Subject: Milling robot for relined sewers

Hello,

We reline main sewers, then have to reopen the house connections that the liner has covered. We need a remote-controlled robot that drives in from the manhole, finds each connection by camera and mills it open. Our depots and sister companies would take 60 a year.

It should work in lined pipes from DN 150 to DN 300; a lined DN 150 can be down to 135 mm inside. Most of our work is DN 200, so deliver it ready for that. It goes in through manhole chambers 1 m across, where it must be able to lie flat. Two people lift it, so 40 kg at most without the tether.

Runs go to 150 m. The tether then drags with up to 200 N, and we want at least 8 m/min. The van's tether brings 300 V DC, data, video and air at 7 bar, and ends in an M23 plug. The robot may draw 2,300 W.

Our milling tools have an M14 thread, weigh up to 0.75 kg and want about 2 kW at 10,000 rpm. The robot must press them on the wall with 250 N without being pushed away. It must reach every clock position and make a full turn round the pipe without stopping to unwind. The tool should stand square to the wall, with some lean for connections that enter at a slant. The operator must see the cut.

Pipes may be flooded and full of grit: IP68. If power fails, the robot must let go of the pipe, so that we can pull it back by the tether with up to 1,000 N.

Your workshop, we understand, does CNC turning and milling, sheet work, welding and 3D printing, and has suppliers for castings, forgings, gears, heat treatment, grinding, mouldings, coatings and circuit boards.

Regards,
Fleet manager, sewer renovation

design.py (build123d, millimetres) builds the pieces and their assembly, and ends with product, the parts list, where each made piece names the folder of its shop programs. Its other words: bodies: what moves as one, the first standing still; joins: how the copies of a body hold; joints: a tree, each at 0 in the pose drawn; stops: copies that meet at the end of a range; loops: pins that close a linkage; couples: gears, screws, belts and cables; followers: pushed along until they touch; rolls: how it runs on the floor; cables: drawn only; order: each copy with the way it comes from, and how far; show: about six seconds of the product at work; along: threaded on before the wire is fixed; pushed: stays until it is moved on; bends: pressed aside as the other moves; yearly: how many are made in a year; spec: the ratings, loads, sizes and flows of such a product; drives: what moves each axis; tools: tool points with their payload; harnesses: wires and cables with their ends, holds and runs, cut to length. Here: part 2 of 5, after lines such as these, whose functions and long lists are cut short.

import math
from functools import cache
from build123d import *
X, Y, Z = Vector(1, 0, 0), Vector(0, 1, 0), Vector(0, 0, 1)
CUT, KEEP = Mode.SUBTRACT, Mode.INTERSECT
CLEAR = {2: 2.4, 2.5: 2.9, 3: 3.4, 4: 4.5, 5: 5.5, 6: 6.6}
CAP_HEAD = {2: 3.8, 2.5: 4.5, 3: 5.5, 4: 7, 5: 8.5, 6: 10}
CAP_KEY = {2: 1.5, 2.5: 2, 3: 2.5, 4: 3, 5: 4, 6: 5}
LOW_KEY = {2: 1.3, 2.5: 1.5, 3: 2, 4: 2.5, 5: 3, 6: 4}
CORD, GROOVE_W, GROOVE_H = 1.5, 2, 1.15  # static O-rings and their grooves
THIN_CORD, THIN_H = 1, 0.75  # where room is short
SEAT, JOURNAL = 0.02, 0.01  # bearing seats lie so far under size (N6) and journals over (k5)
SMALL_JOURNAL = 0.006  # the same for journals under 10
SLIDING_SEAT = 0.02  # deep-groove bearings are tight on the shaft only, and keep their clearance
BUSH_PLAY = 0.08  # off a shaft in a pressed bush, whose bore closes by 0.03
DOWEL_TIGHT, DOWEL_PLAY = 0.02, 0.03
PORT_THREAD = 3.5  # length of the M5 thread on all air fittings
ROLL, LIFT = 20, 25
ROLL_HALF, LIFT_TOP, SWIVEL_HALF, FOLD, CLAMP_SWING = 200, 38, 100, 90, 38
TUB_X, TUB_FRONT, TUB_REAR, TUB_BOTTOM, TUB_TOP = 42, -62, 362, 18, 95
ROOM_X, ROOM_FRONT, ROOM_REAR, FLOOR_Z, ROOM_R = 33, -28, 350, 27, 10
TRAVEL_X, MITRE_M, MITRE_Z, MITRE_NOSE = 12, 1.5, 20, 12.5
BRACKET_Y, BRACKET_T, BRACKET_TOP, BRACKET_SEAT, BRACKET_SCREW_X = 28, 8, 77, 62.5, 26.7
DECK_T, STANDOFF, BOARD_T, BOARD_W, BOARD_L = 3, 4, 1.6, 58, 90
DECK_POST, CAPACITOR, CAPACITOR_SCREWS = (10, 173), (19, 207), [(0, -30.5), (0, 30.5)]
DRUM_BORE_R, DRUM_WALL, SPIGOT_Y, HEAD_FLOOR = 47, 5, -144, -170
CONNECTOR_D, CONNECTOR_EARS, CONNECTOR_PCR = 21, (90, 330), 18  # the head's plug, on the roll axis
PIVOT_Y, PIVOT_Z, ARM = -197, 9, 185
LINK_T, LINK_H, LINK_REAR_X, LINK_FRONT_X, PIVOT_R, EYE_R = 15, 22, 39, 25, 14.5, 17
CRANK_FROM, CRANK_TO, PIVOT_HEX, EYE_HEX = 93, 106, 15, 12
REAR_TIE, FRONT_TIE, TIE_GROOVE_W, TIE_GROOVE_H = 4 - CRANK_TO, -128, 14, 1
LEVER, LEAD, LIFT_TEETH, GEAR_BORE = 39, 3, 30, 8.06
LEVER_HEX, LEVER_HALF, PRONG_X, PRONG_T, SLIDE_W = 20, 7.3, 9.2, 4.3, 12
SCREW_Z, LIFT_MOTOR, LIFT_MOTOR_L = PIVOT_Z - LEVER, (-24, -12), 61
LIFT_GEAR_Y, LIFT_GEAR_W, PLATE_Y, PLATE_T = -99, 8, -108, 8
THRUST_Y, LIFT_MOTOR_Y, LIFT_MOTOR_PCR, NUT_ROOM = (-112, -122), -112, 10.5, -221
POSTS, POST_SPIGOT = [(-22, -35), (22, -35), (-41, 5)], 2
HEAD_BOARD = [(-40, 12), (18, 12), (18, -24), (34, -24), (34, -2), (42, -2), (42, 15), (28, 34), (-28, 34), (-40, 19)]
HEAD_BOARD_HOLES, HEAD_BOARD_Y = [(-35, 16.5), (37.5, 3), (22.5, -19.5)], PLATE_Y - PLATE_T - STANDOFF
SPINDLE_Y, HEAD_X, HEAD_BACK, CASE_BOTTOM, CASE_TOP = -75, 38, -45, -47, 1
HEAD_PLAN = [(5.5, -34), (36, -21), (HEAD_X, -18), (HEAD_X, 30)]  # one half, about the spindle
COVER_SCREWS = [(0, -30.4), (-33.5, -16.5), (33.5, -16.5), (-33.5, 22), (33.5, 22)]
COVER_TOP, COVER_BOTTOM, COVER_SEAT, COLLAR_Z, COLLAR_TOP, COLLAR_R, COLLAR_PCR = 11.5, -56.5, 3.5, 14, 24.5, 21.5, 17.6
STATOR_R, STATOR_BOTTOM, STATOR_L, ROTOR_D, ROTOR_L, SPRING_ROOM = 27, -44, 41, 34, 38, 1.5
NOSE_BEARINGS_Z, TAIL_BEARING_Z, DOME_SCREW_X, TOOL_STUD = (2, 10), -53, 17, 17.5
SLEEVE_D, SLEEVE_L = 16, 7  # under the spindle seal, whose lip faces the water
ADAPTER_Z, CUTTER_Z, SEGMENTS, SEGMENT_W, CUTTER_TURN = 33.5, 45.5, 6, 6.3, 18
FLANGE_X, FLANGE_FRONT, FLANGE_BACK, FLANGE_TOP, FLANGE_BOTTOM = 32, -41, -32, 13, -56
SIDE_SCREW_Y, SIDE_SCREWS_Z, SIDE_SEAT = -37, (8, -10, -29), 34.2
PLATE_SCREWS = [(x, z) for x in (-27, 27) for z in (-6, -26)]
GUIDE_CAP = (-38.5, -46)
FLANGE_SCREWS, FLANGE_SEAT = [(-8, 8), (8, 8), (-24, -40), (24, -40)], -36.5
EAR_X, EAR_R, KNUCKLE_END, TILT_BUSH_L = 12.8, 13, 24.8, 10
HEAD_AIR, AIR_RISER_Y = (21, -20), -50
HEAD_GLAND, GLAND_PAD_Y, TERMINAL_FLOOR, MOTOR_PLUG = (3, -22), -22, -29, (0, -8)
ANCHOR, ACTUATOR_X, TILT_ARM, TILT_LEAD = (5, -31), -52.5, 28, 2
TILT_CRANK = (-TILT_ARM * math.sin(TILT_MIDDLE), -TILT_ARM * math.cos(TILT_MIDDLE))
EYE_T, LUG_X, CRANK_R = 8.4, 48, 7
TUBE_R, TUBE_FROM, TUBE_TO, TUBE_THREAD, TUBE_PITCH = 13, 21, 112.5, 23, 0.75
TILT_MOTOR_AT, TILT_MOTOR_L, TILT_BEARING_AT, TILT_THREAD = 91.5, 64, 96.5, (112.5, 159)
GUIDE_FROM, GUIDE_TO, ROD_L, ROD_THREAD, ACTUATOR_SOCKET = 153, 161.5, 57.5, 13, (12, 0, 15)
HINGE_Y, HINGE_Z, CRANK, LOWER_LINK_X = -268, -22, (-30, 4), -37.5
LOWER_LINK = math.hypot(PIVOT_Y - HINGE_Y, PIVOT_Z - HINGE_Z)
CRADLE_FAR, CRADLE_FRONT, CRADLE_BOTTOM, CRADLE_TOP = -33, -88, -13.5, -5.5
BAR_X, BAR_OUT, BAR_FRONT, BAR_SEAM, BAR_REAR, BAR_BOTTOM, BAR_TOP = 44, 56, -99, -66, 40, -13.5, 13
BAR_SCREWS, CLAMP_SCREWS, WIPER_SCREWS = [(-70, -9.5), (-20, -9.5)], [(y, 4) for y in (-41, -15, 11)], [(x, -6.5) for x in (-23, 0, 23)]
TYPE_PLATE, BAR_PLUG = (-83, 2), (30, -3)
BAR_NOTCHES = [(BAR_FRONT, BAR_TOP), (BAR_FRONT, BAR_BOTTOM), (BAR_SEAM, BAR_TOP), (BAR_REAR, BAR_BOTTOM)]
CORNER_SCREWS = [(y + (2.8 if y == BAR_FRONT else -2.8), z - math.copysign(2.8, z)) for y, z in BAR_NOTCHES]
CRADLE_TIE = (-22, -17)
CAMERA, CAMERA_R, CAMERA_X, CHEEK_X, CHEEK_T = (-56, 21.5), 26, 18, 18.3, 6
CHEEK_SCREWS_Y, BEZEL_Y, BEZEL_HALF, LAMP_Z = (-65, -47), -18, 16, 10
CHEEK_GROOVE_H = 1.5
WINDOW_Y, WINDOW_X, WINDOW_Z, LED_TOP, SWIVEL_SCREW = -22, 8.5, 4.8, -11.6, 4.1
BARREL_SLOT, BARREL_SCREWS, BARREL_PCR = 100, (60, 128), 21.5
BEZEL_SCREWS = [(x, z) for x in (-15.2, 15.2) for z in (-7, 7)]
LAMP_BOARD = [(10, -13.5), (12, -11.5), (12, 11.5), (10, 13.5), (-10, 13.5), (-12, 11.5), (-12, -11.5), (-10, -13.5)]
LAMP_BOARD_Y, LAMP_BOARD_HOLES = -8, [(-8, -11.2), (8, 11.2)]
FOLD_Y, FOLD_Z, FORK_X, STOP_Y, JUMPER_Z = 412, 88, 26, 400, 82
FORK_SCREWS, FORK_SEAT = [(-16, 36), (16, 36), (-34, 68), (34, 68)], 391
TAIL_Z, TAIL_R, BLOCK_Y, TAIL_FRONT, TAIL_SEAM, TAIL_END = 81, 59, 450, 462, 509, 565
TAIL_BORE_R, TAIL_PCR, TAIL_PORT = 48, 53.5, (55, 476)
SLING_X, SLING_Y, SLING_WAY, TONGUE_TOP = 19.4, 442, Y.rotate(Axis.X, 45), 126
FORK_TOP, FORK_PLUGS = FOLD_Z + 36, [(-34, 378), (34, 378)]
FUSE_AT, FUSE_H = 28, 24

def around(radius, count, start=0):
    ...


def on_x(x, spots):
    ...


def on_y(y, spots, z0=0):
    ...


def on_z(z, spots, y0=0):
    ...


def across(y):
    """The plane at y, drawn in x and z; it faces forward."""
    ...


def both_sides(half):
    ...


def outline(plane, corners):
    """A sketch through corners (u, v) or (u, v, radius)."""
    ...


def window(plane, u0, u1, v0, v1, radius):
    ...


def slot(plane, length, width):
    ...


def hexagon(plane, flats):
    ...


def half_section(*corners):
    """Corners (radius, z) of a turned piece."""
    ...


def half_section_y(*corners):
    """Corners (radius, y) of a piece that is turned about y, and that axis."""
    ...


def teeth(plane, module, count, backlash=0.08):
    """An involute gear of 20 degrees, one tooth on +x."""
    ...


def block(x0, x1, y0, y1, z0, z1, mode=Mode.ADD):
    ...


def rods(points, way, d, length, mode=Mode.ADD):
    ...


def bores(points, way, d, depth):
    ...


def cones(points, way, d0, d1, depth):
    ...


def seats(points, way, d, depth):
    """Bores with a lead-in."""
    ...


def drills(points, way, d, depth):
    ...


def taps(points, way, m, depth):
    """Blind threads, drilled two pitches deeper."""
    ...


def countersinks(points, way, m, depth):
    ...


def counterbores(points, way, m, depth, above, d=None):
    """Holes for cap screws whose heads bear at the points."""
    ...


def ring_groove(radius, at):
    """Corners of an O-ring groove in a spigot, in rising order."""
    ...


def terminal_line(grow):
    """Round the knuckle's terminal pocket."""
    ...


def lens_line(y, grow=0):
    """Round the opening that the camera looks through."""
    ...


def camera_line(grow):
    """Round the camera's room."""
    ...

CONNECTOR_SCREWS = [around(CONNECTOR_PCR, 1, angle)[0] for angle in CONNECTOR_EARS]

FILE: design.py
# ---- Lift drive

def make_lift_plate():
    with BuildPart() as plate:
        rods([(0, PLATE_Y, 0)], -Y, 2 * DRUM_BORE_R - 1, PLATE_T)
        rods([(0, PLATE_Y, SCREW_Z)], -Y, 32, PLATE_Y - THRUST_Y[1] + 8)
        bores([(0, PLATE_Y, SCREW_Z)], -Y, 22, 30)
        seats([(0, PLATE_Y, SCREW_Z)], -Y, 26 - SEAT, PLATE_Y - THRUST_Y[0] + 8)
        seats([(0, THRUST_Y[1] - 8, SCREW_Z)], Y, 26 - SEAT, 8)
        bores(on_y(LIFT_MOTOR_Y, [LIFT_MOTOR]), -Y, 28.4, 20)
        bores(on_y(PLATE_Y, [LIFT_MOTOR]), -Y, 12, PLATE_T)
        countersinks([(LIFT_MOTOR[0] + u, PLATE_Y, LIFT_MOTOR[1] + v) for u, v in around(LIFT_MOTOR_PCR, 4)], -Y, 3, PLATE_T)
        counterbores(on_y(PLATE_Y - 1.5, POSTS), -Y, 4, PLATE_T, 2)
        bores(on_y(PLATE_Y - PLATE_T, POSTS), Y, 6, POST_SPIGOT + 0.3)
        bores([(0, PLATE_Y, 0)], -Y, CONNECTOR_D, PLATE_T)
        bores(on_y(PLATE_Y, HEAD_BOARD_HOLES + CONNECTOR_SCREWS), -Y, 3, PLATE_T)
    return plate.part


def make_lift_post():
    """Its spigots line the plate's bearings up with the screw's bush."""
    length = PLATE_Y - PLATE_T - SPIGOT_Y
    low, high = -POST_SPIGOT, length + POST_SPIGOT
    with BuildPart() as post:
        revolve(half_section((2.1, low), (2.7, low), (2.98, low + 0.3), (2.98, 0), (3.9, 0), (3.9, length), (2.98, length), (2.98, high - 0.3), (2.7, high), (2.1, high)))
    return post.part


SCREW_STOP = LIFT_GEAR_Y - PIVOT_Y - 22.5  # the nut lands on this shoulder when the arm is folded
SCREW_THREAD = (SCREW_STOP + 5, LIFT_GEAR_Y - NUT_ROOM - 0.5)


def make_lift_screw():
    """z runs forward from its gear: flatted seat, M10x0.75 for the lock nut, bearing seat, shank with the lower stop, Tr12x3, journal."""
    (start, end), r = SCREW_THREAD, (10 + JOURNAL) / 2
    with BuildPart() as screw:
        revolve(half_section((0, 0), (3.5, 0), (4, 0.5), (4, LIFT_GEAR_W), (4.5, LIFT_GEAR_W), (r, LIFT_GEAR_W + 0.5), (r, 31), (7, 31), (7, SCREW_STOP),
                             (4.2, SCREW_STOP), (4.2, start), (6, start), (6, end - 1.5), (4.5, end), (3.98, end), (3.98, end + 6.5), (3.5, end + 7), (0, end + 7)))
        block(3, 5, -5, 5, 0, LIFT_GEAR_W, CUT)
    return screw.part


def make_lift_gear():
    with BuildPart() as gear:
        extrude(teeth(Plane.XY, 1, LIFT_TEETH), LIFT_GEAR_W)
        with BuildSketch():
            Circle(GEAR_BORE / 2)
            with Locations((GEAR_BORE / 2 + 1, 0)):
                Rectangle(4, 10, mode=CUT)
        extrude(amount=LIFT_GEAR_W, mode=CUT)
    return gear.part


def make_lift_nut():
    with BuildPart() as nut:
        Box(18, 18, 18)
        rods([(-PRONG_X - PRONG_T, 0, 0)], X, 6.94, 2 * (PRONG_X + PRONG_T))
        bores([(0, 0, -9)], Z, 12, 18)  # Tr12x3
    return nut.part


def make_slide_block():
    """Turns on a trunnion of the nut and slides in a prong of the lever."""
    with BuildPart() as slide:
        with BuildSketch():
            RectangleRounded(SLIDE_W - 0.06, 10, 0.5)
            Circle(3.5, mode=CUT)
        extrude(amount=PRONG_T)
    return slide.part


def make_lift_lever():
    """Hangs on the lift shaft's hexagon; its two slotted prongs take the slide blocks, and land on their room's floor as the upper stop."""
    tip, bridge, neck = -LEVER - 6, 15.5 - LEVER, 9.4
    with BuildPart() as lever:
        with BuildSketch(Plane.YZ) as side:
            Circle(15)
            Polygon(*both_sides([(9, tip), (13.5, 6 - LEVER), (neck, bridge), (neck, 0)]), align=None)
            fillet(side.vertices().filter_by_position(Axis.Y, -12, -9), 6)
        extrude(amount=PRONG_X + PRONG_T, both=True)
        for s in (-1, 1):
            block(s * LEVER_HALF, s * 15, -16, 16, bridge, 16, CUT)
        block(-PRONG_X, PRONG_X, -15, 15, tip, 10.2 - LEVER, CUT)
        extrude(window(Plane.YZ, -SLIDE_W / 2, SLIDE_W / 2, tip - 5, 6.6 - LEVER, 1.6), 15, both=True, mode=CUT)
        extrude(hexagon(Plane((0, 0, 0), Z, X), LEVER_HEX), 8, both=True, mode=CUT)
    return lever.part


def make_lift_shaft():
    end, r = LINK_REAR_X + LINK_T - 0.3, 9 - BUSH_PLAY / 2
    with BuildPart() as shaft:
        revolve(half_section((0, -LINK_REAR_X), (8.7, -LINK_REAR_X), (r, 1 - LINK_REAR_X), (r, LINK_REAR_X - 1), (8.7, LINK_REAR_X), (0, LINK_REAR_X)))
        extrude(hexagon(Plane.XY, PIVOT_HEX - 0.04), end, both=True)
        extrude(hexagon(Plane.XY, LEVER_HEX - 0.02), LEVER_HALF, both=True)
        for s in (-1, 1):
            taps([(0, 0, s * end)], Z * -s, 5, 11)
    return shaft.part


def bush(bore, outside, length):
    """A pressed-in bearing bush with an O-ring in its bore; z = 0 is its outer end."""
    r, big = bore / 2, outside / 2 + 0.02
    with BuildPart() as part:
        revolve(half_section((r + 0.3, 0), (big, 0), (big, length - 0.8), (big - 0.4, length), (r + 0.3, length), (r, length - 0.5), (r, 1.5 + GROOVE_W),
                             (r + 1.25, 1.5 + GROOVE_W), (r + 1.25, 1.5), (r, 1.5), (r, 0.5)))
    return part.part


def make_pivot_bush():
    return bush(18, 24, 10.5)


def make_tilt_bush():
    return bush(14, 19, TILT_BUSH_L)


# ---- Arm

def link(side):
    """A cranked link about its pivot, lying along -y."""
    rear, front = LINK_REAR_X, LINK_FRONT_X
    plan = [(rear, 20), (rear, 8 - CRANK_FROM, 6), (front, 8 - CRANK_TO, 6), (front, -ARM - 20), (front + LINK_T, -ARM - 20),
            (front + LINK_T, -CRANK_TO, 6), (rear + LINK_T, -CRANK_FROM, 6), (rear + LINK_T, 20)]
    with BuildPart() as part:
        with BuildSketch(Plane.YZ) as profile:
            Rectangle(ARM, LINK_H, align=(Align.MAX, Align.CENTER))
            Circle(PIVOT_R)
            with Locations((-ARM, 0)):
                Circle(EYE_R)
            fillet([v for v in profile.vertices() if abs(abs(v.Y) - LINK_H / 2) < 0.01], 16)
        extrude(amount=rear + LINK_T + 1)
        extrude(outline(Plane.XY, plan), 20, both=True, mode=KEEP)
        extrude(hexagon(Plane((0, 0, 0), Z.rotate(Axis.X, LIFT_TOP / 2), X), PIVOT_HEX), 60, mode=CUT)
        extrude(hexagon(Plane((0, -ARM, 0), Y.rotate(Axis.X, LIFT), X), EYE_HEX), 60, mode=CUT)
        bores([(front + LINK_T, -ARM, 0)], -X, 20.2, 4)
        if side < 0:
            # Lug of the tilt actuator
            y, z = ANCHOR
            lug = [(-8, -10), (y - 7.5, -16, 6), (y - 7.5, z - 7.5, 7.4), (y + 7.5, z - 7.5, 7.4), (y + 7.5, 0), (10, 0), (10, -10)]
            extrude(outline(Plane.YZ.offset(rear), lug), LUG_X - rear)
            bores(on_x(rear, [ANCHOR]), X, 8, LINK_T)
            bores(on_x(rear, [CRANK]), X, 6, LINK_T)  # pin of the lower link
            mirror(about=Plane.YZ, mode=Mode.REPLACE)
        else:
            # The front cable ties lie in a groove, where the camera's cheek passes them
            block(front, front + TIE_GROOVE_H, FRONT_TIE - TIE_GROOVE_W / 2, FRONT_TIE + TIE_GROOVE_W / 2, -LINK_H, LINK_H, CUT)
    return part.part


def make_left_link():
    return link(1)


def make_right_link():
    return link(-1)


def end_cap(d, thick, m):
    with BuildPart() as cap:
        revolve(half_section((0, 0), (d / 2, 0), (d / 2, thick - 0.5), (d / 2 - 0.5, thick), (0, thick)))
        countersinks([(0, 0, thick)], -Z, m, thick)
    return cap.part


def make_pivot_cap():
    return end_cap(19.5, 3.5, 5)


def make_eye_cap():
    return end_cap(20, 4.3, 5)


def make_lower_link():
    """Keeps the camera cradle parallel to the arm"""
    with BuildPart() as part:
        with BuildSketch():
            with Locations((LOWER_LINK / 2, 0)):
                SlotCenterToCenter(LOWER_LINK, 13)
        extrude(amount=4)
        bores([(0, 0, 0), (LOWER_LINK, 0, 0)], Z, 7, 4)
    return part.part


def link_pin(neck):
    """z = 0 is the face it is pressed into"""
    with BuildPart() as pin:
        revolve(half_section((0, -7), (2.6, -7), (3.012, -6.2), (3.012, 0), (3.47, 0), (3.47, neck), (4.9, neck), (4.9, neck + 1), (4.5, neck + 1.3), (0, neck + 1.3)))
    return pin.part


def make_arm_pin():
    return link_pin(LINK_REAR_X + LOWER_LINK_X + 4.1)


def make_cradle_pin():
    return link_pin(CRADLE_FAR - LOWER_LINK_X + 0.1)


# ---- Tilt joint

def make_tilt_pin():
    """Goes through a knuckle ear from inside; its head ties the link to the knuckle"""
    head, end, r = KNUCKLE_END - TILT_BUSH_L - 0.1, LINK_FRONT_X + LINK_T - 4.3, 7 - BUSH_PLAY / 2
    with BuildPart() as pin:
        revolve(half_section((0, EAR_X), (8.7, EAR_X), (9, EAR_X + 0.3), (9, head), (r, head), (r, LINK_FRONT_X), (0, LINK_FRONT_X)))
        extrude(hexagon(Plane.XY.offset(LINK_FRONT_X), EYE_HEX - 0.04), end - LINK_FRONT_X)
        taps([(0, 0, end)], -Z, 5, 11)
    return pin.part


def make_knuckle():
    """A fork, open in the middle so that the camera sees the cutter; its far ear carries the tilt crank"""
    bottom, sill = TILT_CRANK[1] - CRANK_R, MOTOR_PLUG[1] + 10
    with BuildPart() as knuckle:
        block(-FLANGE_X, FLANGE_X, FLANGE_FRONT, FLANGE_BACK, FLANGE_BOTTOM, FLANGE_TOP)
        pad = [(-KNUCKLE_END, bottom), (14, bottom), (14, -EAR_R, 5.2), (KNUCKLE_END, -EAR_R), *both_sides([(KNUCKLE_END, EAR_R), (EAR_X, EAR_R), (EAR_X, sill, 5.2)])]
        extrude(outline(across(GLAND_PAD_Y), pad), GLAND_PAD_Y - FLANGE_BACK)
        for s in (-1, 1):
            block(s * EAR_X, s * KNUCKLE_END, GLAND_PAD_Y, 0, -EAR_R, EAR_R)
            rods([(s * EAR_X, 0, 0)], X * s, 2 * EAR_R, KNUCKLE_END - EAR_X)
        with BuildSketch(Plane.YZ.offset(-KNUCKLE_END)):
            Polygon((GLAND_PAD_Y, bottom), (TILT_CRANK[0], bottom), (TILT_CRANK[0] + CRANK_R, TILT_CRANK[1]), (EAR_R, 0), (GLAND_PAD_Y, 0), align=None)
        extrude(amount=KNUCKLE_END - EAR_X)
        rods(on_x(-EAR_X, [TILT_CRANK]), -X, 2 * CRANK_R, LUG_X - EAR_X)
        drills(on_x(-LUG_X, [TILT_CRANK]), X, 8, 11)
        for s in (-1, 1):
            seats([(s * KNUCKLE_END, 0, 0)], X * -s, 19, KNUCKLE_END)
            taps([(s * FLANGE_X, SIDE_SCREW_Y, z) for z in SIDE_SCREWS_Z], X * -s, 4, 7)
        # Terminal pocket, gland and air way, the seats of their seals, and the screws that squeeze these
        extrude(terminal_line(0), FLANGE_FRONT - TERMINAL_FLOOR, mode=CUT)
        extrude(terminal_line(GROOVE_W), -GROOVE_H, mode=CUT)
        bores(on_y(FLANGE_FRONT, [HEAD_AIR]), Y, 7.2, THIN_H)
        bores(on_y(GLAND_PAD_Y, [HEAD_GLAND]), -Y, 14, GLAND_PAD_Y - TERMINAL_FLOOR)
        bores(on_y(FLANGE_BACK, [HEAD_AIR]), -Y, 5, FLANGE_BACK - FLANGE_FRONT)
        counterbores(on_y(FLANGE_SEAT, FLANGE_SCREWS), -Y, 4, FLANGE_SEAT - FLANGE_FRONT, FLANGE_BACK - FLANGE_SEAT)
    return knuckle.part


# ---- Tilt actuator: a gear motor and a self-locking screw in a sealed tube, along z

def tube_spigot(face, way):
    """Corners of an end piece's O-ring seat and M23x0.75 thread, from the tube's end face inward."""
    r = TUBE_THREAD / 2
    return [(r + 0.1 - THIN_H, face), (r + 0.1 - THIN_H, face + 2 * way), (r, face + 2 * way), (r, face + 6 * way)]


def tube_mouth(face, way):
    """Corners of the bore that takes such a spigot."""
    r = TUBE_THREAD / 2
    return [(r + 0.4, face), (r + 0.1, face + 0.4 * way), (r + 0.1, face + 2 * way), (r, face + 2 * way), (r, face + 6.5 * way)]


def make_actuator_tube():
    seat = 11 - SEAT / 2
    with BuildPart() as tube:
        revolve(half_section((TUBE_R, TUBE_FROM), (TUBE_R, TUBE_TO), *tube_mouth(TUBE_TO, -1), (seat, TUBE_TO - 6.5), (seat, TILT_BEARING_AT), (9.5, TILT_BEARING_AT),
                             (9.5, TILT_MOTOR_AT), (11, TILT_MOTOR_AT), (11, TUBE_FROM + 6.5), *reversed(tube_mouth(TUBE_FROM, 1))))
    return tube.part


def make_actuator_cap():
    with BuildPart() as cap:
        revolve(half_section((0, -8), (5.5, -8), (8, -5.5), (8, 8.5), (TUBE_R, 8.5), (TUBE_R, TUBE_FROM), *tube_spigot(TUBE_FROM, 1), (9, TUBE_FROM + 6), (9, 11), (0, 11)))
        for s in (-1, 1):
            block(s * EYE_T / 2, s * 9, -9, 9, -8, 8.5, CUT)
        bores([(-EYE_T / 2, 0, 0)], X, 10, EYE_T)
        block(ACTUATOR_SOCKET[0], TUBE_R, -9, 9, 0, TUBE_FROM, CUT)
        bores([ACTUATOR_SOCKET], -X, 8, 5)  # M8x1
    return cap.part


def make_actuator_nose():
    """Clamps the thrust bearing and guides the rod; its shoulder ends the stroke."""
    groove = GUIDE_TO - 4
    with BuildPart() as nose:
        revolve(half_section((9.5, TUBE_TO - 6), *reversed(tube_spigot(TUBE_TO, -1)), (TUBE_R, TUBE_TO), (TUBE_R, TUBE_TO + 5), (11, TUBE_TO + 5), (11, GUIDE_TO - 1), (10, GUIDE_TO),
                             (8, GUIDE_TO), (8, groove + GROOVE_W), (9.25, groove + GROOVE_W), (9.25, groove), (8, groove), (8, GUIDE_FROM), (9, GUIDE_FROM), (9, TUBE_TO - 5.5)))
        for s in (-1, 1):
            block(s * 12, s * 14, -9, 9, TUBE_TO, TUBE_TO + 5, CUT)
    return nose.part


def make_tilt_screw():
    """Slot for the motor's tang, M10x0.75 for the lock nut, bearing seat, collar, Tr10x2."""
    (start, end), foot, collar, r = TILT_THREAD, TILT_BEARING_AT - 4.5, TILT_BEARING_AT + 10, (10 + JOURNAL) / 2
    with BuildPart() as screw:
        revolve(half_section((0, foot), (4.5, foot), (r, foot + 0.5), (r, collar), (7, collar), (7, collar + 2), (3.7, collar + 2), (3.7, start), (5, start), (5, end - 1), (4, end), (0, end)))
        block(-2, 2, -6, 6, foot, foot + 5, CUT)
    return screw.part


def make_tilt_nut():
    """z = 0 bears on the rod, into which it is screwed with M14x1 and locked."""
    with BuildPart() as nut:
        revolve(half_section((5, -4), (8.7, -4), (8.97, -3.7), (8.97, 0), (6.3, 0), (6.3, 2), (7, 2), (7, 11.4), (6.4, 12), (5, 12)))
        for s in (-1, 1):
            block(s * 8, s * 10, -9, 9, -4, 0, CUT)
    return nut.part


def make_tilt_rod():
    """About its eye."""
    with BuildPart() as rod:
        revolve(half_section((0, -ROD_L), (7.97, -ROD_L), (7.97, 5.5), (5.5, 8), (0, 8)))
        for s in (-1, 1):
            block(s * EYE_T / 2, s * 9, -9, 9, -8, 8, CUT)
        bores([(-EYE_T / 2, 0, 0)], X, 10, EYE_T)
        drills([(0, 0, -ROD_L)], Z, 10.5, ROD_L - 11)
        bores([(0, 0, -ROD_L)], Z, 13, ROD_THREAD + 2)
        bores([(0, 0, -ROD_L)], Z, 14, ROD_THREAD)
    return rod.part


CLIP_AT = EYE_T + 0.5


def make_actuator_pin():
    """z = 0 is the face it is pressed into; a clip keeps the eye on it."""
    with BuildPart() as pin:
        revolve(half_section((0, -9), (3.6, -9), (4.015, -8.2), (4.015, 0), (3.98, 0.2), (3.98, CLIP_AT), (3, CLIP_AT), (3, CLIP_AT + 0.8), (3.98, CLIP_AT + 0.8),
                             (3.98, CLIP_AT + 1.8), (3.5, CLIP_AT + 2.3), (0, CLIP_AT + 2.3)))
    return pin.part


# ---- Cutter head

def make_head_plate():
    """The bright channel behind the motor: it slides over the knuckle's flange."""
    with BuildPart() as plate:
        block(-HEAD_X, HEAD_X, HEAD_BACK, FLANGE_BACK - 0.5, FLANGE_BOTTOM, FLANGE_TOP)
        block(-FLANGE_X - 0.03, FLANGE_X + 0.03, FLANGE_FRONT, 0, FLANGE_BOTTOM, FLANGE_TOP, CUT)
        for s in (-1, 1):
            for z in SIDE_SCREWS_Z:
                extrude(slot(Plane((s * SIDE_SEAT, SIDE_SCREW_Y + 4, z), Y, X * s), 15.6, 7.6), 5, mode=CUT)
            bores([(s * HEAD_X, SIDE_SCREW_Y, z) for z in SIDE_SCREWS_Z], X * -s, CLEAR[4], 6)
        bores(on_x(HEAD_X, [GUIDE_CAP]), -X, 4, 6)
        countersinks(on_y(FLANGE_FRONT, PLATE_SCREWS), -Y, 4, 4)
        bores(on_y(FLANGE_FRONT, FLANGE_SCREWS), -Y, 4, 4)
        bores(on_y(FLANGE_FRONT, [MOTOR_PLUG]), -Y, 8, 4)
        bores(on_y(FLANGE_FRONT, [HEAD_AIR]), -Y, 3.5, 4)
    return plate.part


def make_guide_cap():
    with BuildPart() as cap:
        revolve(half_section((0, 0), (8.5, 0), (9.02, 0.8), (9.02, 10), (11, 10), (11, 17, 5.5), (0, 17)))
        countersinks([(0, 0, 17)], -Z, 4, 17)
    return cap.part


def make_guide_ring():
    with BuildPart() as ring:
        revolve(half_section((9, 0), (10.9, 0), (11.2, 0.3), (11.2, 5.2), (10.9, 5.5), (9.3, 5.5), (9, 5.2)))
    return ring.part


# ---- Cutter motor: about the spindle, with z = 0 at the tilt axis

BACK_Y, AIR_RETURN, RISER = HEAD_BACK - SPINDLE_Y, (-HEAD_AIR[0], HEAD_AIR[1]), (-HEAD_AIR[0], AIR_RISER_Y - SPINDLE_Y)


def head_outline(z):
    return outline(Plane.XY.offset(z), both_sides(HEAD_PLAN))


def corner_recesses(z, way):
    for x, y in COVER_SCREWS:
        out = Vector(x, y).normalized() if y < 0 else Vector(0, 0)
        if out.length:
            extrude(slot(Plane(Vector(x, y, z) + out * 4, out, way), 16.6, 8.6), 12, mode=CUT)
        else:
            bores([(x, y, z)], way, 7.6, 12)
    bores(on_z(z, COVER_SCREWS), -way, CLEAR[4], COVER_SEAT)


def make_motor_housing():
    with BuildPart() as housing:
        extrude(head_outline(CASE_BOTTOM), CASE_TOP - CASE_BOTTOM)
        # Stator seat, lead-out, and the air's way to and from the stator's jacket, with the seats of their seals
        seats([(0, 0, CASE_TOP)], -Z, 2 * STATOR_R, CASE_TOP - STATOR_BOTTOM)
        bores([(0, 0, CASE_BOTTOM)], Z, 50, 5)
        bores([(0, 0, CASE_BOTTOM)], Z, 50 + 2 * GROOVE_W, GROOVE_H)
        taps(on_z(CASE_TOP, COVER_SCREWS), -Z, 4, 8)
        taps(on_z(CASE_BOTTOM, COVER_SCREWS), Z, 4, 8)
        taps(on_y(BACK_Y, PLATE_SCREWS), -Y, 4, 7.5)
        bores(on_y(BACK_Y, [MOTOR_PLUG]), -Y, 7, 5)
        drills(on_z(CASE_TOP, [RISER]), -Z, 3.5, CASE_TOP - HEAD_AIR[1] + 3)
        bores(on_y(BACK_Y, [HEAD_AIR, AIR_RETURN]), -Y, 4, 17)
        bores(on_y(BACK_Y, [MOTOR_PLUG]), -Y, 11.2, THIN_H)
        bores(on_y(BACK_Y, [HEAD_AIR, AIR_RETURN]), -Y, 7.2, THIN_H)
        bores(on_z(CASE_TOP, [RISER]), -Z, 7.2, THIN_H)
    return housing.part


def make_top_cover():
    with BuildPart() as cover:
        extrude(head_outline(CASE_TOP), COVER_TOP - CASE_TOP)
        revolve(half_section((0, CASE_TOP - 3.8), (STATOR_R - GROOVE_H, CASE_TOP - 3.8), (STATOR_R - GROOVE_H, CASE_TOP - 2), (STATOR_R - 0.02, CASE_TOP - 2),
                             (STATOR_R - 0.02, COVER_TOP), (COLLAR_R + 2.5, COVER_TOP), (COLLAR_R, COLLAR_Z), (0, COLLAR_Z)))
        corner_recesses(CASE_TOP + COVER_SEAT, Z)
        bores(on_z(COVER_TOP, [RISER]), -Z, 3.5, COVER_TOP - CASE_TOP)
        bores([(0, 0, COLLAR_Z)], -Z, 30.6, THIN_H)
        seats([(0, 0, COLLAR_Z - THIN_H)], -Z, 28 - SEAT, COLLAR_Z - THIN_H - NOSE_BEARINGS_Z[0])
        bores([(0, 0, COLLAR_Z)], -Z, 24, 20)
        taps(on_z(COLLAR_Z, around(COLLAR_PCR, 4, 45)), -Z, 3, 6.5)
    return cover.part


def make_bottom_cover():
    with BuildPart() as cover:
        extrude(head_outline(COVER_BOTTOM), CASE_BOTTOM - COVER_BOTTOM)
        rods([(0, 0, CASE_BOTTOM)], Z, 49.96, 2)
        corner_recesses(CASE_BOTTOM - COVER_SEAT, -Z)
        seats([(0, 0, CASE_BOTTOM + 2)], -Z, 22 + SLIDING_SEAT, CASE_BOTTOM + 2 - TAIL_BEARING_Z + SPRING_ROOM)  # the tail bearing floats on a wave spring
        countersinks([(s * DOME_SCREW_X, 0, CASE_BOTTOM + 2) for s in (-1, 1)], -Z, 3, 12)
    return cover.part


def make_skid_dome():
    """z points down, away from the bottom cover."""
    with BuildPart() as dome:
        revolve(half_section((0, 0), (21, 0), (21, GROOVE_H), (21 + GROOVE_W, GROOVE_H), (21 + GROOVE_W, 0), (26, 0), (26, 8.5, 7), (0, 8.5)))
        taps([(s * DOME_SCREW_X, 0, 0) for s in (-1, 1)], Z, 3, 5.3)
    return dome.part


def make_collar():
    top = COLLAR_TOP - COLLAR_Z
    with BuildPart() as collar:
        revolve(half_section((14.4, 0), (COLLAR_R - 0.5, 0), (COLLAR_R, 0.5), (COLLAR_R, top - 0.6), (COLLAR_R - 0.4, top), (12.3, top), (12, top - 0.5), (12, top - 5), (10.5, top - 5),
                             (10.5, 4), (14, 4), (14, 0.4)))
        countersinks(on_z(top, around(COLLAR_PCR, 4, 45)), -Z, 3, top)
    return collar.part


SLINGER_Z, SPINDLE_TOP = NOSE_BEARINGS_Z[1] + 8, ADAPTER_Z + 7


def make_spindle():
    """Tail journal, rotor seat, shoulder, nose journal and M10x1 for slinger nut and adapter"""
    low, nose, small, big = TAIL_BEARING_Z, NOSE_BEARINGS_Z[0], (8 + SMALL_JOURNAL) / 2, (12 + JOURNAL) / 2
    with BuildPart() as spindle:
        revolve(half_section((0, low), (3.5, low), (small, low + 0.5), (small, low + 7), (6, low + 7), (6.98, low + 9), (6.98, -5), (8.3, -5), (8.3, nose), (big, nose), (big, SLINGER_Z - 1),
                             (5.6, SLINGER_Z - 0.5), (4.3, SLINGER_Z - 0.5), (4.3, SLINGER_Z + 1.5), (5, SLINGER_Z + 1.5), (5, SPINDLE_TOP - 0.8), (4.2, SPINDLE_TOP), (0, SPINDLE_TOP)))
    return spindle.part


def make_slinger_nut():
    """Preloads the nose bearings and is locked by the adapter; the lip seal runs on its hardened sleeve."""
    top, r = ADAPTER_Z - SLINGER_Z, SLEEVE_D / 2
    with BuildPart() as nut:
        revolve(half_section((5, 0), (r - 0.4, 0), (r, 1), (r, SLEEVE_L, 0.5), (11.7, SLEEVE_L), (11.7, top - 0.3), (11.4, top), (5, top)))
        bores([(0, 0, top)], -Z, 12.7, THIN_H)  # seat of the O-ring that closes its thread
        for s in (-1, 1):
            block(-12, 12, s * 9.5, s * 13, 8.5, top - 1.5, CUT)
    return nut.part


def make_tool_adapter():
    seat = CUTTER_Z - ADAPTER_Z
    with BuildPart() as adapter:
        extrude(hexagon(Plane.XY, 15), seat / 2)
        extrude(hexagon(Plane.XY.offset(seat / 2), 19), seat / 2)
        revolve(half_section((0, seat), (5.7, seat), (5.7, seat + 3), (7, seat + 3), (7, seat + TOOL_STUD - 1.3), (5.7, seat + TOOL_STUD), (0, seat + TOOL_STUD)))  # M14 tool thread
        taps([(0, 0, 0)], Z, 10, SPINDLE_TOP - ADAPTER_Z + 0.9)  # ends inside the hexagon, so the stud's neck is solid
    return adapter.part


CORE = [(12.3, 8.5), (9.4, 30.5)]  # the cone that the segments are brazed on; with them the cutter is 33 long, to enter a DN 200 wall square


def make_cutter_core():
    with BuildPart() as core:
        revolve(half_section((0, 0), (14, 0), (14.3, 0.3), (14.3, 3), (12.3, 3), *CORE, (0, CORE[1][1])))
        for s in (-1, 1):
            block(-15, 15, s * 13, s * 15, 0, 3, CUT)
        taps([(0, 0, 0)], Z, 14, TOOL_STUD + 3)  # M14 tool thread
    return core.part


# ---- Camera

def make_cradle():
    bottom, top = CRADLE_BOTTOM, CRADLE_TOP
    with BuildPart() as cradle:
        block(CRADLE_FAR, BAR_X, CRADLE_FRONT, -1, bottom, top)
        extrude(outline(Plane.XY.offset(bottom), [(0, CRADLE_FRONT), (-BAR_X, CRADLE_FRONT), (-BAR_X, -46), (CRADLE_FAR, -40, 6), (CRADLE_FAR, -1), (0, -1)]), top - bottom)
        block(CRADLE_FAR, 30, CRADLE_FRONT, CRADLE_FRONT + 10, top, 0)
        # Hinge ears and the lug of the lower link
        for s in (-1, 1):
            block(s * 8.2, s * 18, -9, 5.5, top, 5.5)
        extrude(window(Plane.XY.offset(bottom), -8.2, 8.2, -11, 20, 3.2), 30, mode=CUT)
        block(CRADLE_FAR, CRADLE_FAR + 7.5, CRANK[0] - 6, CRANK[0] + 6, top, CRANK[1] + 6)
        bores([(-18, 0, 0)], X, 6 + DOWEL_PLAY, 36)
        bores([(CRADLE_TIE[0] + s * 3.5, CRADLE_TIE[1], bottom) for s in (-1, 1)], Z, 3.4, top - bottom)
        bores(on_x(CRADLE_FAR, [CRANK]), X, 6, 7.5)
        countersinks([(s * (CHEEK_X + CHEEK_T / 2), y, bottom) for s in (-1, 1) for y in CHEEK_SCREWS_Y], Z, 3, top - bottom)
        taps(on_x(BAR_X, BAR_SCREWS), -X, 3, 8)
        taps(on_y(CRADLE_FRONT, WIPER_SCREWS), Y, 3, 7)
    return cradle.part

def make_side_bar():
    """Guards the camera's flank and carries the air hose."""
    with BuildPart() as bar:
        section = [(BAR_X, BAR_BOTTOM), (BAR_OUT - 2.5, BAR_BOTTOM), (BAR_OUT, BAR_BOTTOM + 2.5), (BAR_OUT, BAR_TOP), (BAR_X, BAR_TOP)]
        extrude(outline(across(BAR_REAR), section), BAR_REAR - BAR_FRONT)
        extrude(window(Plane.YZ.offset(BAR_OUT), BAR_SEAM + 4, BAR_REAR + 10, 7.5, 30, 3.2), -4, mode=CUT)
        block(BAR_OUT - 0.5, BAR_OUT, BAR_SEAM - 0.8, BAR_SEAM + 0.8, BAR_BOTTOM, BAR_TOP, CUT)
        for y, z in BAR_NOTCHES:
            extrude(window(Plane.YZ.offset(BAR_OUT), y - 6, y + 6, z - 6, z + 6, 3.2), -5, mode=CUT)
        taps(on_x(BAR_OUT - 5, CORNER_SCREWS), -X, 2, 5.7)
        bores(on_x(BAR_OUT, BAR_SCREWS), -X, CLEAR[3], BAR_OUT - BAR_X)
        for y, z in BAR_SCREWS:
            extrude(slot(Plane((BAR_OUT, y, z - 4), Z, X), 14.4, 6.4), -6, mode=CUT)
        extrude(window(Plane((BAR_OUT, *TYPE_PLATE), Y, X), -11.2, 11.2, -7.7, 7.7, 2.2), -0.5, mode=CUT)
        bores(on_x(BAR_OUT, CLAMP_SCREWS), -X, 3, BAR_OUT - BAR_X)
        bores(on_x(BAR_OUT, [BAR_PLUG]), -X, 4, BAR_OUT - BAR_X)
        cones(on_x(BAR_OUT, [BAR_PLUG]), -X, 2.24 * 4, 4, 0.62 * 4)
    return bar.part


def make_type_plate():
    with BuildPart() as plate:
        extrude(window(Plane.XY, -11, 11, -7.5, 7.5, 2.2), 0.8)
    return plate.part


def make_hose_clamp():
    with BuildPart() as clamp:
        extrude(window(Plane.XY, -50, 19, 0, 14, 2), 1)
        bores(on_z(0, CLAMP_SCREWS), Z, CLEAR[3], 1)
    return clamp.part


def make_wiper_plate():
    with BuildPart() as plate:
        extrude(window(Plane.XY, -29, 29, -12.5, 0.5, 2), 1)
        bores(on_z(0, WIPER_SCREWS), Z, CLEAR[3], 1)
    return plate.part


def cheek(driven):
    """About the camera's axis; z = 0 is its inner face and y is up."""
    foot = CRADLE_TOP - CAMERA[1]
    with BuildPart() as part:
        with BuildSketch():
            Circle(15)
            Rectangle(30, -foot, align=(Align.CENTER, Align.MAX))
        extrude(amount=CHEEK_T)
        seats([(0, 0, 0)], Z, 18, 2.4)
        revolve(half_section((11, 0), (13.5, 0), (13.5, CHEEK_GROOVE_H), (11, CHEEK_GROOVE_H)), mode=CUT)  # its seal's lip runs on the barrel's end
        taps([(y - CAMERA[0], foot, CHEEK_T / 2) for y in CHEEK_SCREWS_Y], Y, 3, 7)
        if driven:
            bores([(0, 0, 0)], Z, 3, CHEEK_T - 0.8)  # blind, so that no water reaches the motor
            bores([(0, 15, SWIVEL_SCREW)], -Y, 2.4, 8)
            bores([(0, 15, SWIVEL_SCREW)], -Y, 2, 15)  # set screw on the flat of the swivel motor's shaft
        else:
            bores([(0, 0, 0)], Z, 12, CHEEK_T)
            extrude(slot(Plane((0, -17, CHEEK_T), Y, Z), 38, 4.4), -2.8, mode=CUT)  # way of the camera cable
    return part.part


def make_drive_cheek():
    return cheek(True)


def make_cable_cheek():
    return cheek(False)


BARREL_PLUGS = [(CAMERA_X, *around(BARREL_PCR, 1, angle)[0]) for angle in BARREL_SCREWS]


def make_camera_barrel():
    """About x; it looks along -y."""
    with BuildPart() as barrel:
        revolve(outline(Plane.XY, both_sides([(CAMERA_X + 2.5, 6), (CAMERA_X + 2.5, 8.6), (CAMERA_X + 2.1, 8.97), (CAMERA_X, 8.97), (CAMERA_X, CAMERA_R)])), Axis.X)
        block(-CAMERA_X, CAMERA_X, -CAMERA_R, BEZEL_Y, -BEZEL_HALF, BEZEL_HALF, CUT)
        extrude(camera_line(0), BEZEL_Y - LAMP_BOARD_Y, mode=CUT)
        extrude(camera_line(1.2), -THIN_H, mode=CUT)
        extrude(window(across(8), -12.7, 12.7, -8.5, 8.5, 3.2), 30, mode=CUT)
        taps(on_y(BEZEL_Y, BEZEL_SCREWS), Y, 2, 5)
        taps(on_y(LAMP_BOARD_Y, LAMP_BOARD_HOLES), Y, 2, 5)
        extrude(slot(Plane((CAMERA_X, *around(BARREL_PCR - 1, 1, BARREL_SLOT)[0]), Z.rotate(Axis.X, BARREL_SLOT), X), 13, 6.4), -1.5, mode=CUT)
        taps(BARREL_PLUGS, -X, 2, 5.7)
        cones(BARREL_PLUGS, -X, 2.24 * 2, 2, 0.62 * 2)
    return barrel.part


def make_camera_bezel():
    with BuildPart() as bezel:
        rods([(-CAMERA_X, 0, 0)], X, 2 * CAMERA_R, 2 * CAMERA_X)
        block(-CAMERA_X, CAMERA_X, -CAMERA_R - 1, BEZEL_Y, 0.1 - BEZEL_HALF, BEZEL_HALF - 0.1, KEEP)
        extrude(lens_line(BEZEL_Y), 10, mode=CUT)
        extrude(lens_line(WINDOW_Y, 1.3), 10, mode=CUT)  # seat of the window
        bores([(0, BEZEL_Y, s * LAMP_Z) for s in (-1, 1)], -Y, 6, 10)
        counterbores(on_y(BEZEL_Y - 4, BEZEL_SCREWS), Y, 2, 4, 6, 4)
    return bezel.part


def make_lamp_board():
    with BuildPart() as board:
        extrude(outline(Plane.XY, LAMP_BOARD), 1)
        bores(on_z(0, LAMP_BOARD_HOLES), Z, 2.2, 1)
    return board.part


def make_head_board():
    with BuildPart() as board:
        extrude(outline(Plane.XY, HEAD_BOARD), BOARD_T)
        bores(on_z(0, HEAD_BOARD_HOLES), Z, 3.2, BOARD_T)
    return board.part


# ---- Tail

def make_tail_fork():
    side = [(TUB_REAR, 25), (STOP_Y + 8, 25), (FOLD_Y + 36, 62), (FOLD_Y + 36, FORK_TOP, 35), (TUB_REAR, FORK_TOP, 4)]
    with BuildPart() as fork:
        extrude(outline(Plane.YZ, side), TUB_X, both=True)
        extrude(window(across(TUB_REAR), -FORK_X, FORK_X, 46, 200, 9.5), -100, mode=CUT)
        block(-FORK_X, FORK_X, STOP_Y, 500, 0, 200, CUT)  # the tongue's toes rest on this face
        counterbores(on_y(FORK_SEAT, FORK_SCREWS), -Y, 5, FORK_SEAT - TUB_REAR, 70)
        bores([(-TUB_X, FOLD_Y, FOLD_Z)], X, 12, 2 * TUB_X)
        taps(on_z(FORK_TOP, FORK_PLUGS), -Z, 6, 10)
        cones(on_z(FORK_TOP, FORK_PLUGS), -Z, 2.24 * 6, 6, 0.62 * 6)
    return fork.part


def make_tail_tongue():
    x = FORK_X - 0.2
    with BuildPart() as tongue:
        extrude(outline(across(TAIL_FRONT), both_sides([(41, TAIL_Z - 45), (46, TAIL_Z - 40), (46, TONGUE_TOP - 5), (41, TONGUE_TOP)])), TAIL_FRONT - BLOCK_Y)
        for s in (-1, 1):
            block(s * 13, s * x, STOP_Y, BLOCK_Y, TAIL_Z - 45, TONGUE_TOP)
        bores([(-x, FOLD_Y, FOLD_Z)], X, 14, 2 * x)
        bores([(0, BLOCK_Y, JUMPER_Z)], Y, 25, TAIL_FRONT - BLOCK_Y)  # takes a slotted socket spanner for the gland
        counterbores(on_y(BLOCK_Y + 5, around(TAIL_PCR, 4, 45), TAIL_Z), Y, 5, 7, 5)
        taps([(s * SLING_X, SLING_Y, TONGUE_TOP) for s in (-1, 1)], -Z, 6, 14)
    return tongue.part


def make_fold_pin():
    with BuildPart() as pin:
        revolve(half_section((0, -33), (5.4, -33), (5.98, -32), (5.98, -30.45), (4.5, -30.45), (4.5, -29.3), (5.98, -29.3),
                             (5.98, -16.2), (6.02, -16), (6.02, 0), (8.5, 0), (8.5, 1.5), (8, 2), (0, 2)))
    return pin.part


def make_tail_tube():
    end = TAIL_END - 7
    with BuildPart() as tube:
        revolve(*half_section_y((0, TAIL_FRONT), (TAIL_R - 1, TAIL_FRONT), (TAIL_R, TAIL_FRONT + 1), (TAIL_R, TAIL_SEAM), (TAIL_R - 0.5, TAIL_SEAM), (TAIL_R - 0.5, TAIL_SEAM + 2),
                               (TAIL_R, TAIL_SEAM + 2), (TAIL_R, end - 3), (TAIL_R - 2, end - 3), (TAIL_R - 2, end), (TAIL_BORE_R + 0.5, end), (TAIL_BORE_R, end - 1),
                               (TAIL_BORE_R, TAIL_FRONT + 7), (0, TAIL_FRONT + 7)))
        block(TAIL_PORT[0], TAIL_R, TAIL_PORT[1] - 7, TAIL_PORT[1] + 7, -TAIL_R, TAIL_R, CUT)
        bores([(*TAIL_PORT, 0)], -X, 5, 10)
        bores([(0, TAIL_FRONT, JUMPER_Z - TAIL_Z)], Y, 12, 7)  # M12x1.5 gland
        taps(on_y(TAIL_FRONT, around(TAIL_PCR, 4, 45)), Y, 5, 10.5)
        taps(on_y(end, around(TAIL_PCR - 1, 6)), -Y, 4, 8.5)
    return tube.part


def make_tail_cap():
    """z = 0 bears on the tube; the tether socket screws into its M24x1.5 bore"""
    r = TAIL_BORE_R - 0.03
    with BuildPart() as cap:
        revolve(half_section((12, 0), (42, 0), (42, -6), (r - 0.5, -6), (r, -5.2), *ring_groove(r, -4), (r, 0), (TAIL_R, 0), (TAIL_R, 6), (TAIL_R - 1, 7), (12, 7)))
        countersinks(on_z(7, around(TAIL_PCR - 1, 6)), -Z, 4, 7)
        taps([(0, FUSE_AT - 10, 0)], Z, 3, 4)
    return cap.part


# ---- Standard parts and bought units, to their catalogue sizes

def round_part(*corners):
    with BuildPart() as part:
        revolve(half_section(*corners))
    return part.part


def ring(bore, outside, length):
    return round_part((bore / 2, 0), (outside / 2, 0), (outside / 2, length), (bore / 2, length))


def socket_screw(corners, key, top):
    with BuildPart() as screw:
        revolve(half_section(*corners))
        extrude(hexagon(Plane.XY.offset(top), key), -0.6 * key, mode=CUT)
    return screw.part


@cache
def cap_screw(m, length):
    r, head = m / 2, CAP_HEAD[m] / 2
    return socket_screw([(0, -length), (0.76 * r, -length), (r, 0.12 * m - length), (r, 0), (head, 0), (head, 0.9 * m), (head - 0.08 * m, m), (0, m)], CAP_KEY[m], m)


@cache
def sunk_screw(m, length):
    return socket_screw([(0, -length), (0.4 * m, -length), (m / 2, 0.1 * m - length), (m / 2, -0.62 * m), (1.12 * m, 0), (0, 0)], LOW_KEY[m], 0)


@cache
def button_screw(m, length):
    r, head, top = m / 2, 0.95 * m, 0.55 * m
    return socket_screw([(0, -length), (0.76 * r, -length), (r, 0.12 * m - length), (r, 0), (head, 0), (head, 0.15 * top), (0.75 * head, 0.72 * top, 0.7 * m), (0.42 * head, top), (0, top)], LOW_KEY[m], top)


@cache
def set_screw(m, length):
    return socket_screw([(0, -length), (0.38 * m, -length), (m / 2, 0.12 * m - length), (m / 2, 0), (0, 0)], m / 2, 0)


@cache
def port_plug():
    return socket_screw([(0, -5), (4, -5), (4, 0), (7, 0), (7, 2.3), (6.5, 2.8), (0, 2.8)], 5, 2.8)


@cache
def e_clip(groove, outside, thick):
    with BuildPart() as clip:
        revolve(half_section((groove / 2, 0), (outside / 2, 0), (outside / 2, thick), (groove / 2, thick)))
        block(0, outside, -0.42 * groove, 0.42 * groove, 0, thick, CUT)
    return clip.part


def spring_pin(d, length):
    return dowel(d + 0.04, length)


@cache
def dowel(d, length):
    return round_part((0, 0), (0.4 * d, 0), (d / 2, 0.1 * d), (d / 2, length - 0.1 * d), (0.4 * d, length), (0, length))


def raceway(r, width, inset):
    """Where a bearing's rings meet; balls and shields are drawn as part of the outer ring"""
    return (r, width - inset), (r, width / 2 + 1), (r - 0.6, width / 2), (r, width / 2 - 1), (r, inset)


@cache
def inner_ring(bore, outside, width):
    return round_part((bore / 2, 0), (bore / 2, width), *raceway(bore / 2 + 0.16 * (outside - bore), width, 0))


@cache
def outer_ring(bore, outside, width):
    lip = outside / 2 - 0.16 * (outside - bore)
    return round_part((lip, 0), (outside / 2, 0), (outside / 2, width), (lip, width), (lip, width - 0.3), *raceway(bore / 2 + 0.16 * (outside - bore) + 0.05, width, 0.3), (lip, 0.3))


@cache
def o_ring(bore, cord=CORD):
    with BuildPart() as part:
        Torus((bore + cord) / 2, cord / 2)
    return part.part


def laid_o_ring(line, into, cord=CORD, depth=GROOVE_H):
    """An O-ring as it lies in a milled groove, touching the groove's floor."""
    path = line.face().outer_wire().moved(Pos(into * (depth - cord / 2)))
    with BuildPart() as part:
        with BuildSketch(Plane(path @ 0, z_dir=path % 0)):
            Circle(cord / 2)
        sweep(path=path)
    return part.part


@cache
def lip_seal(shaft, outside):
    r, big = shaft / 2, outside / 2
    return round_part((r - 0.1, 1), (r + 1.5, 1), (r + 1.5, 3.5), (big - 1.2, 3.5), (big - 1.2, 0), (big, 0), (big, 5), (r + 0.6, 5))


@cache
def parallel_key(width, length):
    with BuildPart() as key:
        extrude(slot(Plane.XY, length, width), width)
    return key.part


def make_mitre_gear(bore, back, keyed):
    """The cone's apex is the origin and the hub lies toward +z; a tooth gap lies on +x."""
    pitch, root2 = MITRE_M * MITRE_Z / 2, math.sqrt(2)
    rise, inner = MITRE_M / root2, 0.75
    virtual = pitch * root2
    base = virtual * math.cos(math.radians(20))
    involute = lambda r: math.tan(math.acos(min(base / r, 1))) - math.acos(min(base / r, 1))
    spot = lambda r, s: (r * math.cos(a := (math.pi * MITRE_M / 4 + 0.08) / virtual - involute(virtual) + involute(r)) - virtual, s * r * math.sin(a))
    radii = [virtual + MITRE_M * f for f in (-1.25, -0.8, -0.4, 0, 0.4, 0.8, 1.4)]
    gap = [*(spot(r, -1) for r in radii), *(spot(r, 1) for r in reversed(radii))]
    cutter = loft([outline(Plane((pitch * f, 0, pitch * f), X - Z, X + Z), [(u * f, v * f) for u, v in gap]) for f in (0.65, 1.1)], ruled=True)
    hub = [(9.5, pitch + 2.5), (9.5, back - 1), (8.4, back - 1), (8.4, back)] if keyed else [(5.98, pitch + 2.5), (5.98, back - 0.5), (5.5, back)]
    with BuildPart() as gear:
        revolve(half_section((bore / 2, MITRE_NOSE), (inner * 2 * pitch - MITRE_NOSE, MITRE_NOSE), (inner * (pitch + rise), inner * (pitch - rise)), (pitch + rise, pitch - rise),
                             (pitch - 2.5, pitch + 2.5), *hub, (bore / 2, back)))
        with PolarLocations(0, MITRE_Z):
            add(cutter, mode=CUT)
        if keyed:
            block(0, 8, -2, 2, 0, back, CUT)
        else:
            block(-3, 3, 3.02, 4.5, MITRE_NOSE, back)
    return gear.part


def gearmotor(d, length, pilot=0, screws=()):
    """The mounting face is z = 0 and the output points to +z."""
    r = d / 2
    with BuildPart() as motor:
        revolve(half_section((0, -length), (r - 0.6, -length), (r - 0.2, 0.5 - length), (r - 0.2, -0.45 * length), (r, -0.45 * length), (r, 0), (0, 0)))
        if pilot:
            rods([(0, 0, 0)], Z, pilot - 0.02, 2)
            bores([(0, 0, 0)], Z, 8.1, 2)
            bores(on_z(0, screws), -Z, 3, 6)
    return motor.part


def motor_shaft(d, length, pin=None, flat=0, tang=0):
    with BuildPart() as shaft:
        rods([(0, 0, 0.1)], Z, d, length - 0.1)
        if pin:
            bores([(-d, 0, pin)], X, 3, 2 * d)
        if flat:
            block(3 * d / 8, d, -d, d, length - flat, length, CUT)
        for s in (-1, 1) if tang else ():
            block(s * 1.98, s * d, -d, d, length - tang, length, CUT)
    return shaft.part


@cache
def gland(thread, flats, length, ways):
    """ways: the place and the diameter of each cable."""
    with BuildPart() as part:
        revolve(half_section((0, -5), (thread / 2, -5), (thread / 2, length, 1.5), (0, length)))
        extrude(hexagon(Plane.XY, flats), 2.5)
        extrude(hexagon(Plane.XY.offset(3.5), flats), length - 5)
        for x, d in ways:
            bores([(x, 0, -5)], Z, d, length + 5)
    return part.part


ARM_WAYS, CAMERA_WAYS, JUMPER_WAYS = ((1.9, 5), (-2.8, 3.2)), ((2.2, 2.6), (-2.2, 3.2)), ((0, 7),)


def connector_half(turn, *corners):
    """z = 0 is the face that its two-eared flange is screwed to."""
    with BuildPart() as half:
        revolve(half_section(*corners))
        for angle in CONNECTOR_EARS:
            out = X.rotate(Axis.Z, turn * angle)
            extrude(slot(Plane(out * (CONNECTOR_PCR - 3), out, Z), 13, 7), 2)
            bores([out * CONNECTOR_PCR], Z, CLEAR[3], 2)
    return half.part


SOCKET_L, CONNECTOR_R = 17, CONNECTOR_D / 2 - 0.1


def make_head_socket():
    return connector_half(1, (0, -SOCKET_L), (CONNECTOR_R, -SOCKET_L), (CONNECTOR_R, 2), (8.5, 2), (8.05, 1), (8.05, -8), (0, -8))


def make_head_plug():
    return connector_half(-1, (0, -PLATE_T), (CONNECTOR_R, -PLATE_T), (CONNECTOR_R, 8), (8, 8), (8, 17), (7, 18), (0, 18))


def make_actuator_plug():
    """Angled; its cable leaves along x."""
    with BuildPart() as part:
        rods([(0, 0, 0)], Z, 9.5, 15)
        rods([(0, 0, 10.5)], X, 7, 11)
        bores([(0, 0, 0)], Z, 8, 5)
    return part.part


def make_stator():
    """The air runs round the front of its jacket, from the near side to the far one; the leads leave by the notch."""
    top, r = STATOR_BOTTOM + STATOR_L, STATOR_R - 0.03
    with BuildPart() as stator:
        revolve(half_section((ROTOR_D / 2 + 0.5, STATOR_BOTTOM), (r, STATOR_BOTTOM), (r, top), (ROTOR_D / 2 + 0.5, top)))
        with BuildSketch(Plane.XY.offset(STATOR_BOTTOM + 7)):
            Circle(STATOR_R)
            Circle(STATOR_R - 2.3, mode=CUT)
            with Locations((0, STATOR_R)):
                Rectangle(34, 20, mode=CUT)
        extrude(amount=STATOR_L - 16, mode=CUT)
        block(-5, 5, 20, STATOR_R, MOTOR_PLUG[1] - 4, top, CUT)
    return stator.part


def make_wave_spring():
    """Drawn 0.1 into the cover and the bearing."""
    low, high = -0.1, SPRING_ROOM - 0.15
    with BuildPart() as spring:
        with BuildSketch(Plane.XZ):
            with BuildLine():
                for lift in (0, 0.25):
                    Spline(*((x, z + lift) for x, z in ((-11, low), (0, high), (11, low))), tangents=((1, 0), (1, 0)))
                for x in (-11, 11):
                    Line((x, low), (x, low + 0.25))
            make_face()
        extrude(amount=11, both=True)
        revolve(half_section((8.9, -1), (10.8, -1), (10.8, 3), (8.9, 3)), mode=KEEP)
    return spring.part


def make_cheek_seal():
    """A PTFE jacket over a light V spring; z = 0 is its groove's floor, and its lip is drawn 0.4 into the barrel."""
    return round_part((11, 0), (13.4, 0), (13.4, 0.4), (11.6, 0.4), (11.6, 1.1), (13.4, 1.8), (13.2, 2.2), (11, 1.4))


def make_camera_window():
    """Flush with the barrel, so that the wiper sweeps it."""
    with BuildPart() as glass:
        extrude(lens_line(WINDOW_Y), 5)
        rods([(-CAMERA_X, 0, 0)], X, 2 * CAMERA_R - 4, 2 * CAMERA_X, CUT)
        extrude(lens_line(WINDOW_Y, 1.25) - lens_line(WINDOW_Y), 5, dir=-Y)
        rods([(-CAMERA_X, 0, 0)], X, 2 * CAMERA_R, 2 * CAMERA_X, KEEP)
    return glass.part


def make_light_guide():
    """Takes an LED's light to the barrel's surface, apart from the lens."""
    with BuildPart() as glass:
        rods([(0, LED_TOP, LAMP_Z)], -Y, 5.94, CAMERA_R)
        rods([(-CAMERA_X, 0, 0)], X, 2 * CAMERA_R, 2 * CAMERA_X, KEEP)
    return glass.part


def make_capacitor():
    """Hangs from z = 0 by the foot of its clamp."""
    with BuildPart() as can:
        rods([(0, -25, -14)], Y, 25, 50)
        extrude(window(Plane.XY, -5, 5, -35, 35, 3), -2)
        bores(on_z(0, CAPACITOR_SCREWS), -Z, CLEAR[3], 2)
    return can.part


def make_deck_post():
    with BuildPart() as post:
        extrude(hexagon(Plane.XY, 5.5), BRACKET_TOP - FLOOR_Z)
        rods([(0, 0, 0)], -Z, 3, 5)
        bores([(0, 0, BRACKET_TOP - FLOOR_Z)], -Z, 3, 7)
    return post.part


SLING_MOUTH = Z * 4 + SLING_WAY * 10


def make_sling_terminal():
    """Leans back, so that the rope clears the lid when the tail is folded."""
    with BuildPart() as terminal:
        revolve(half_section((0, -12), (3, -12), (3, 0), (4.5, 0), (4.5, 7.5, 2), (0, 7.5)))
        rods([SLING_MOUTH], -SLING_WAY, 7.6, 10)
    return terminal.part


def fitting_stem():
    rods([(0, 0, 0)], -Z, 5, PORT_THREAD)
    extrude(hexagon(Plane.XY, 8), 2.5)
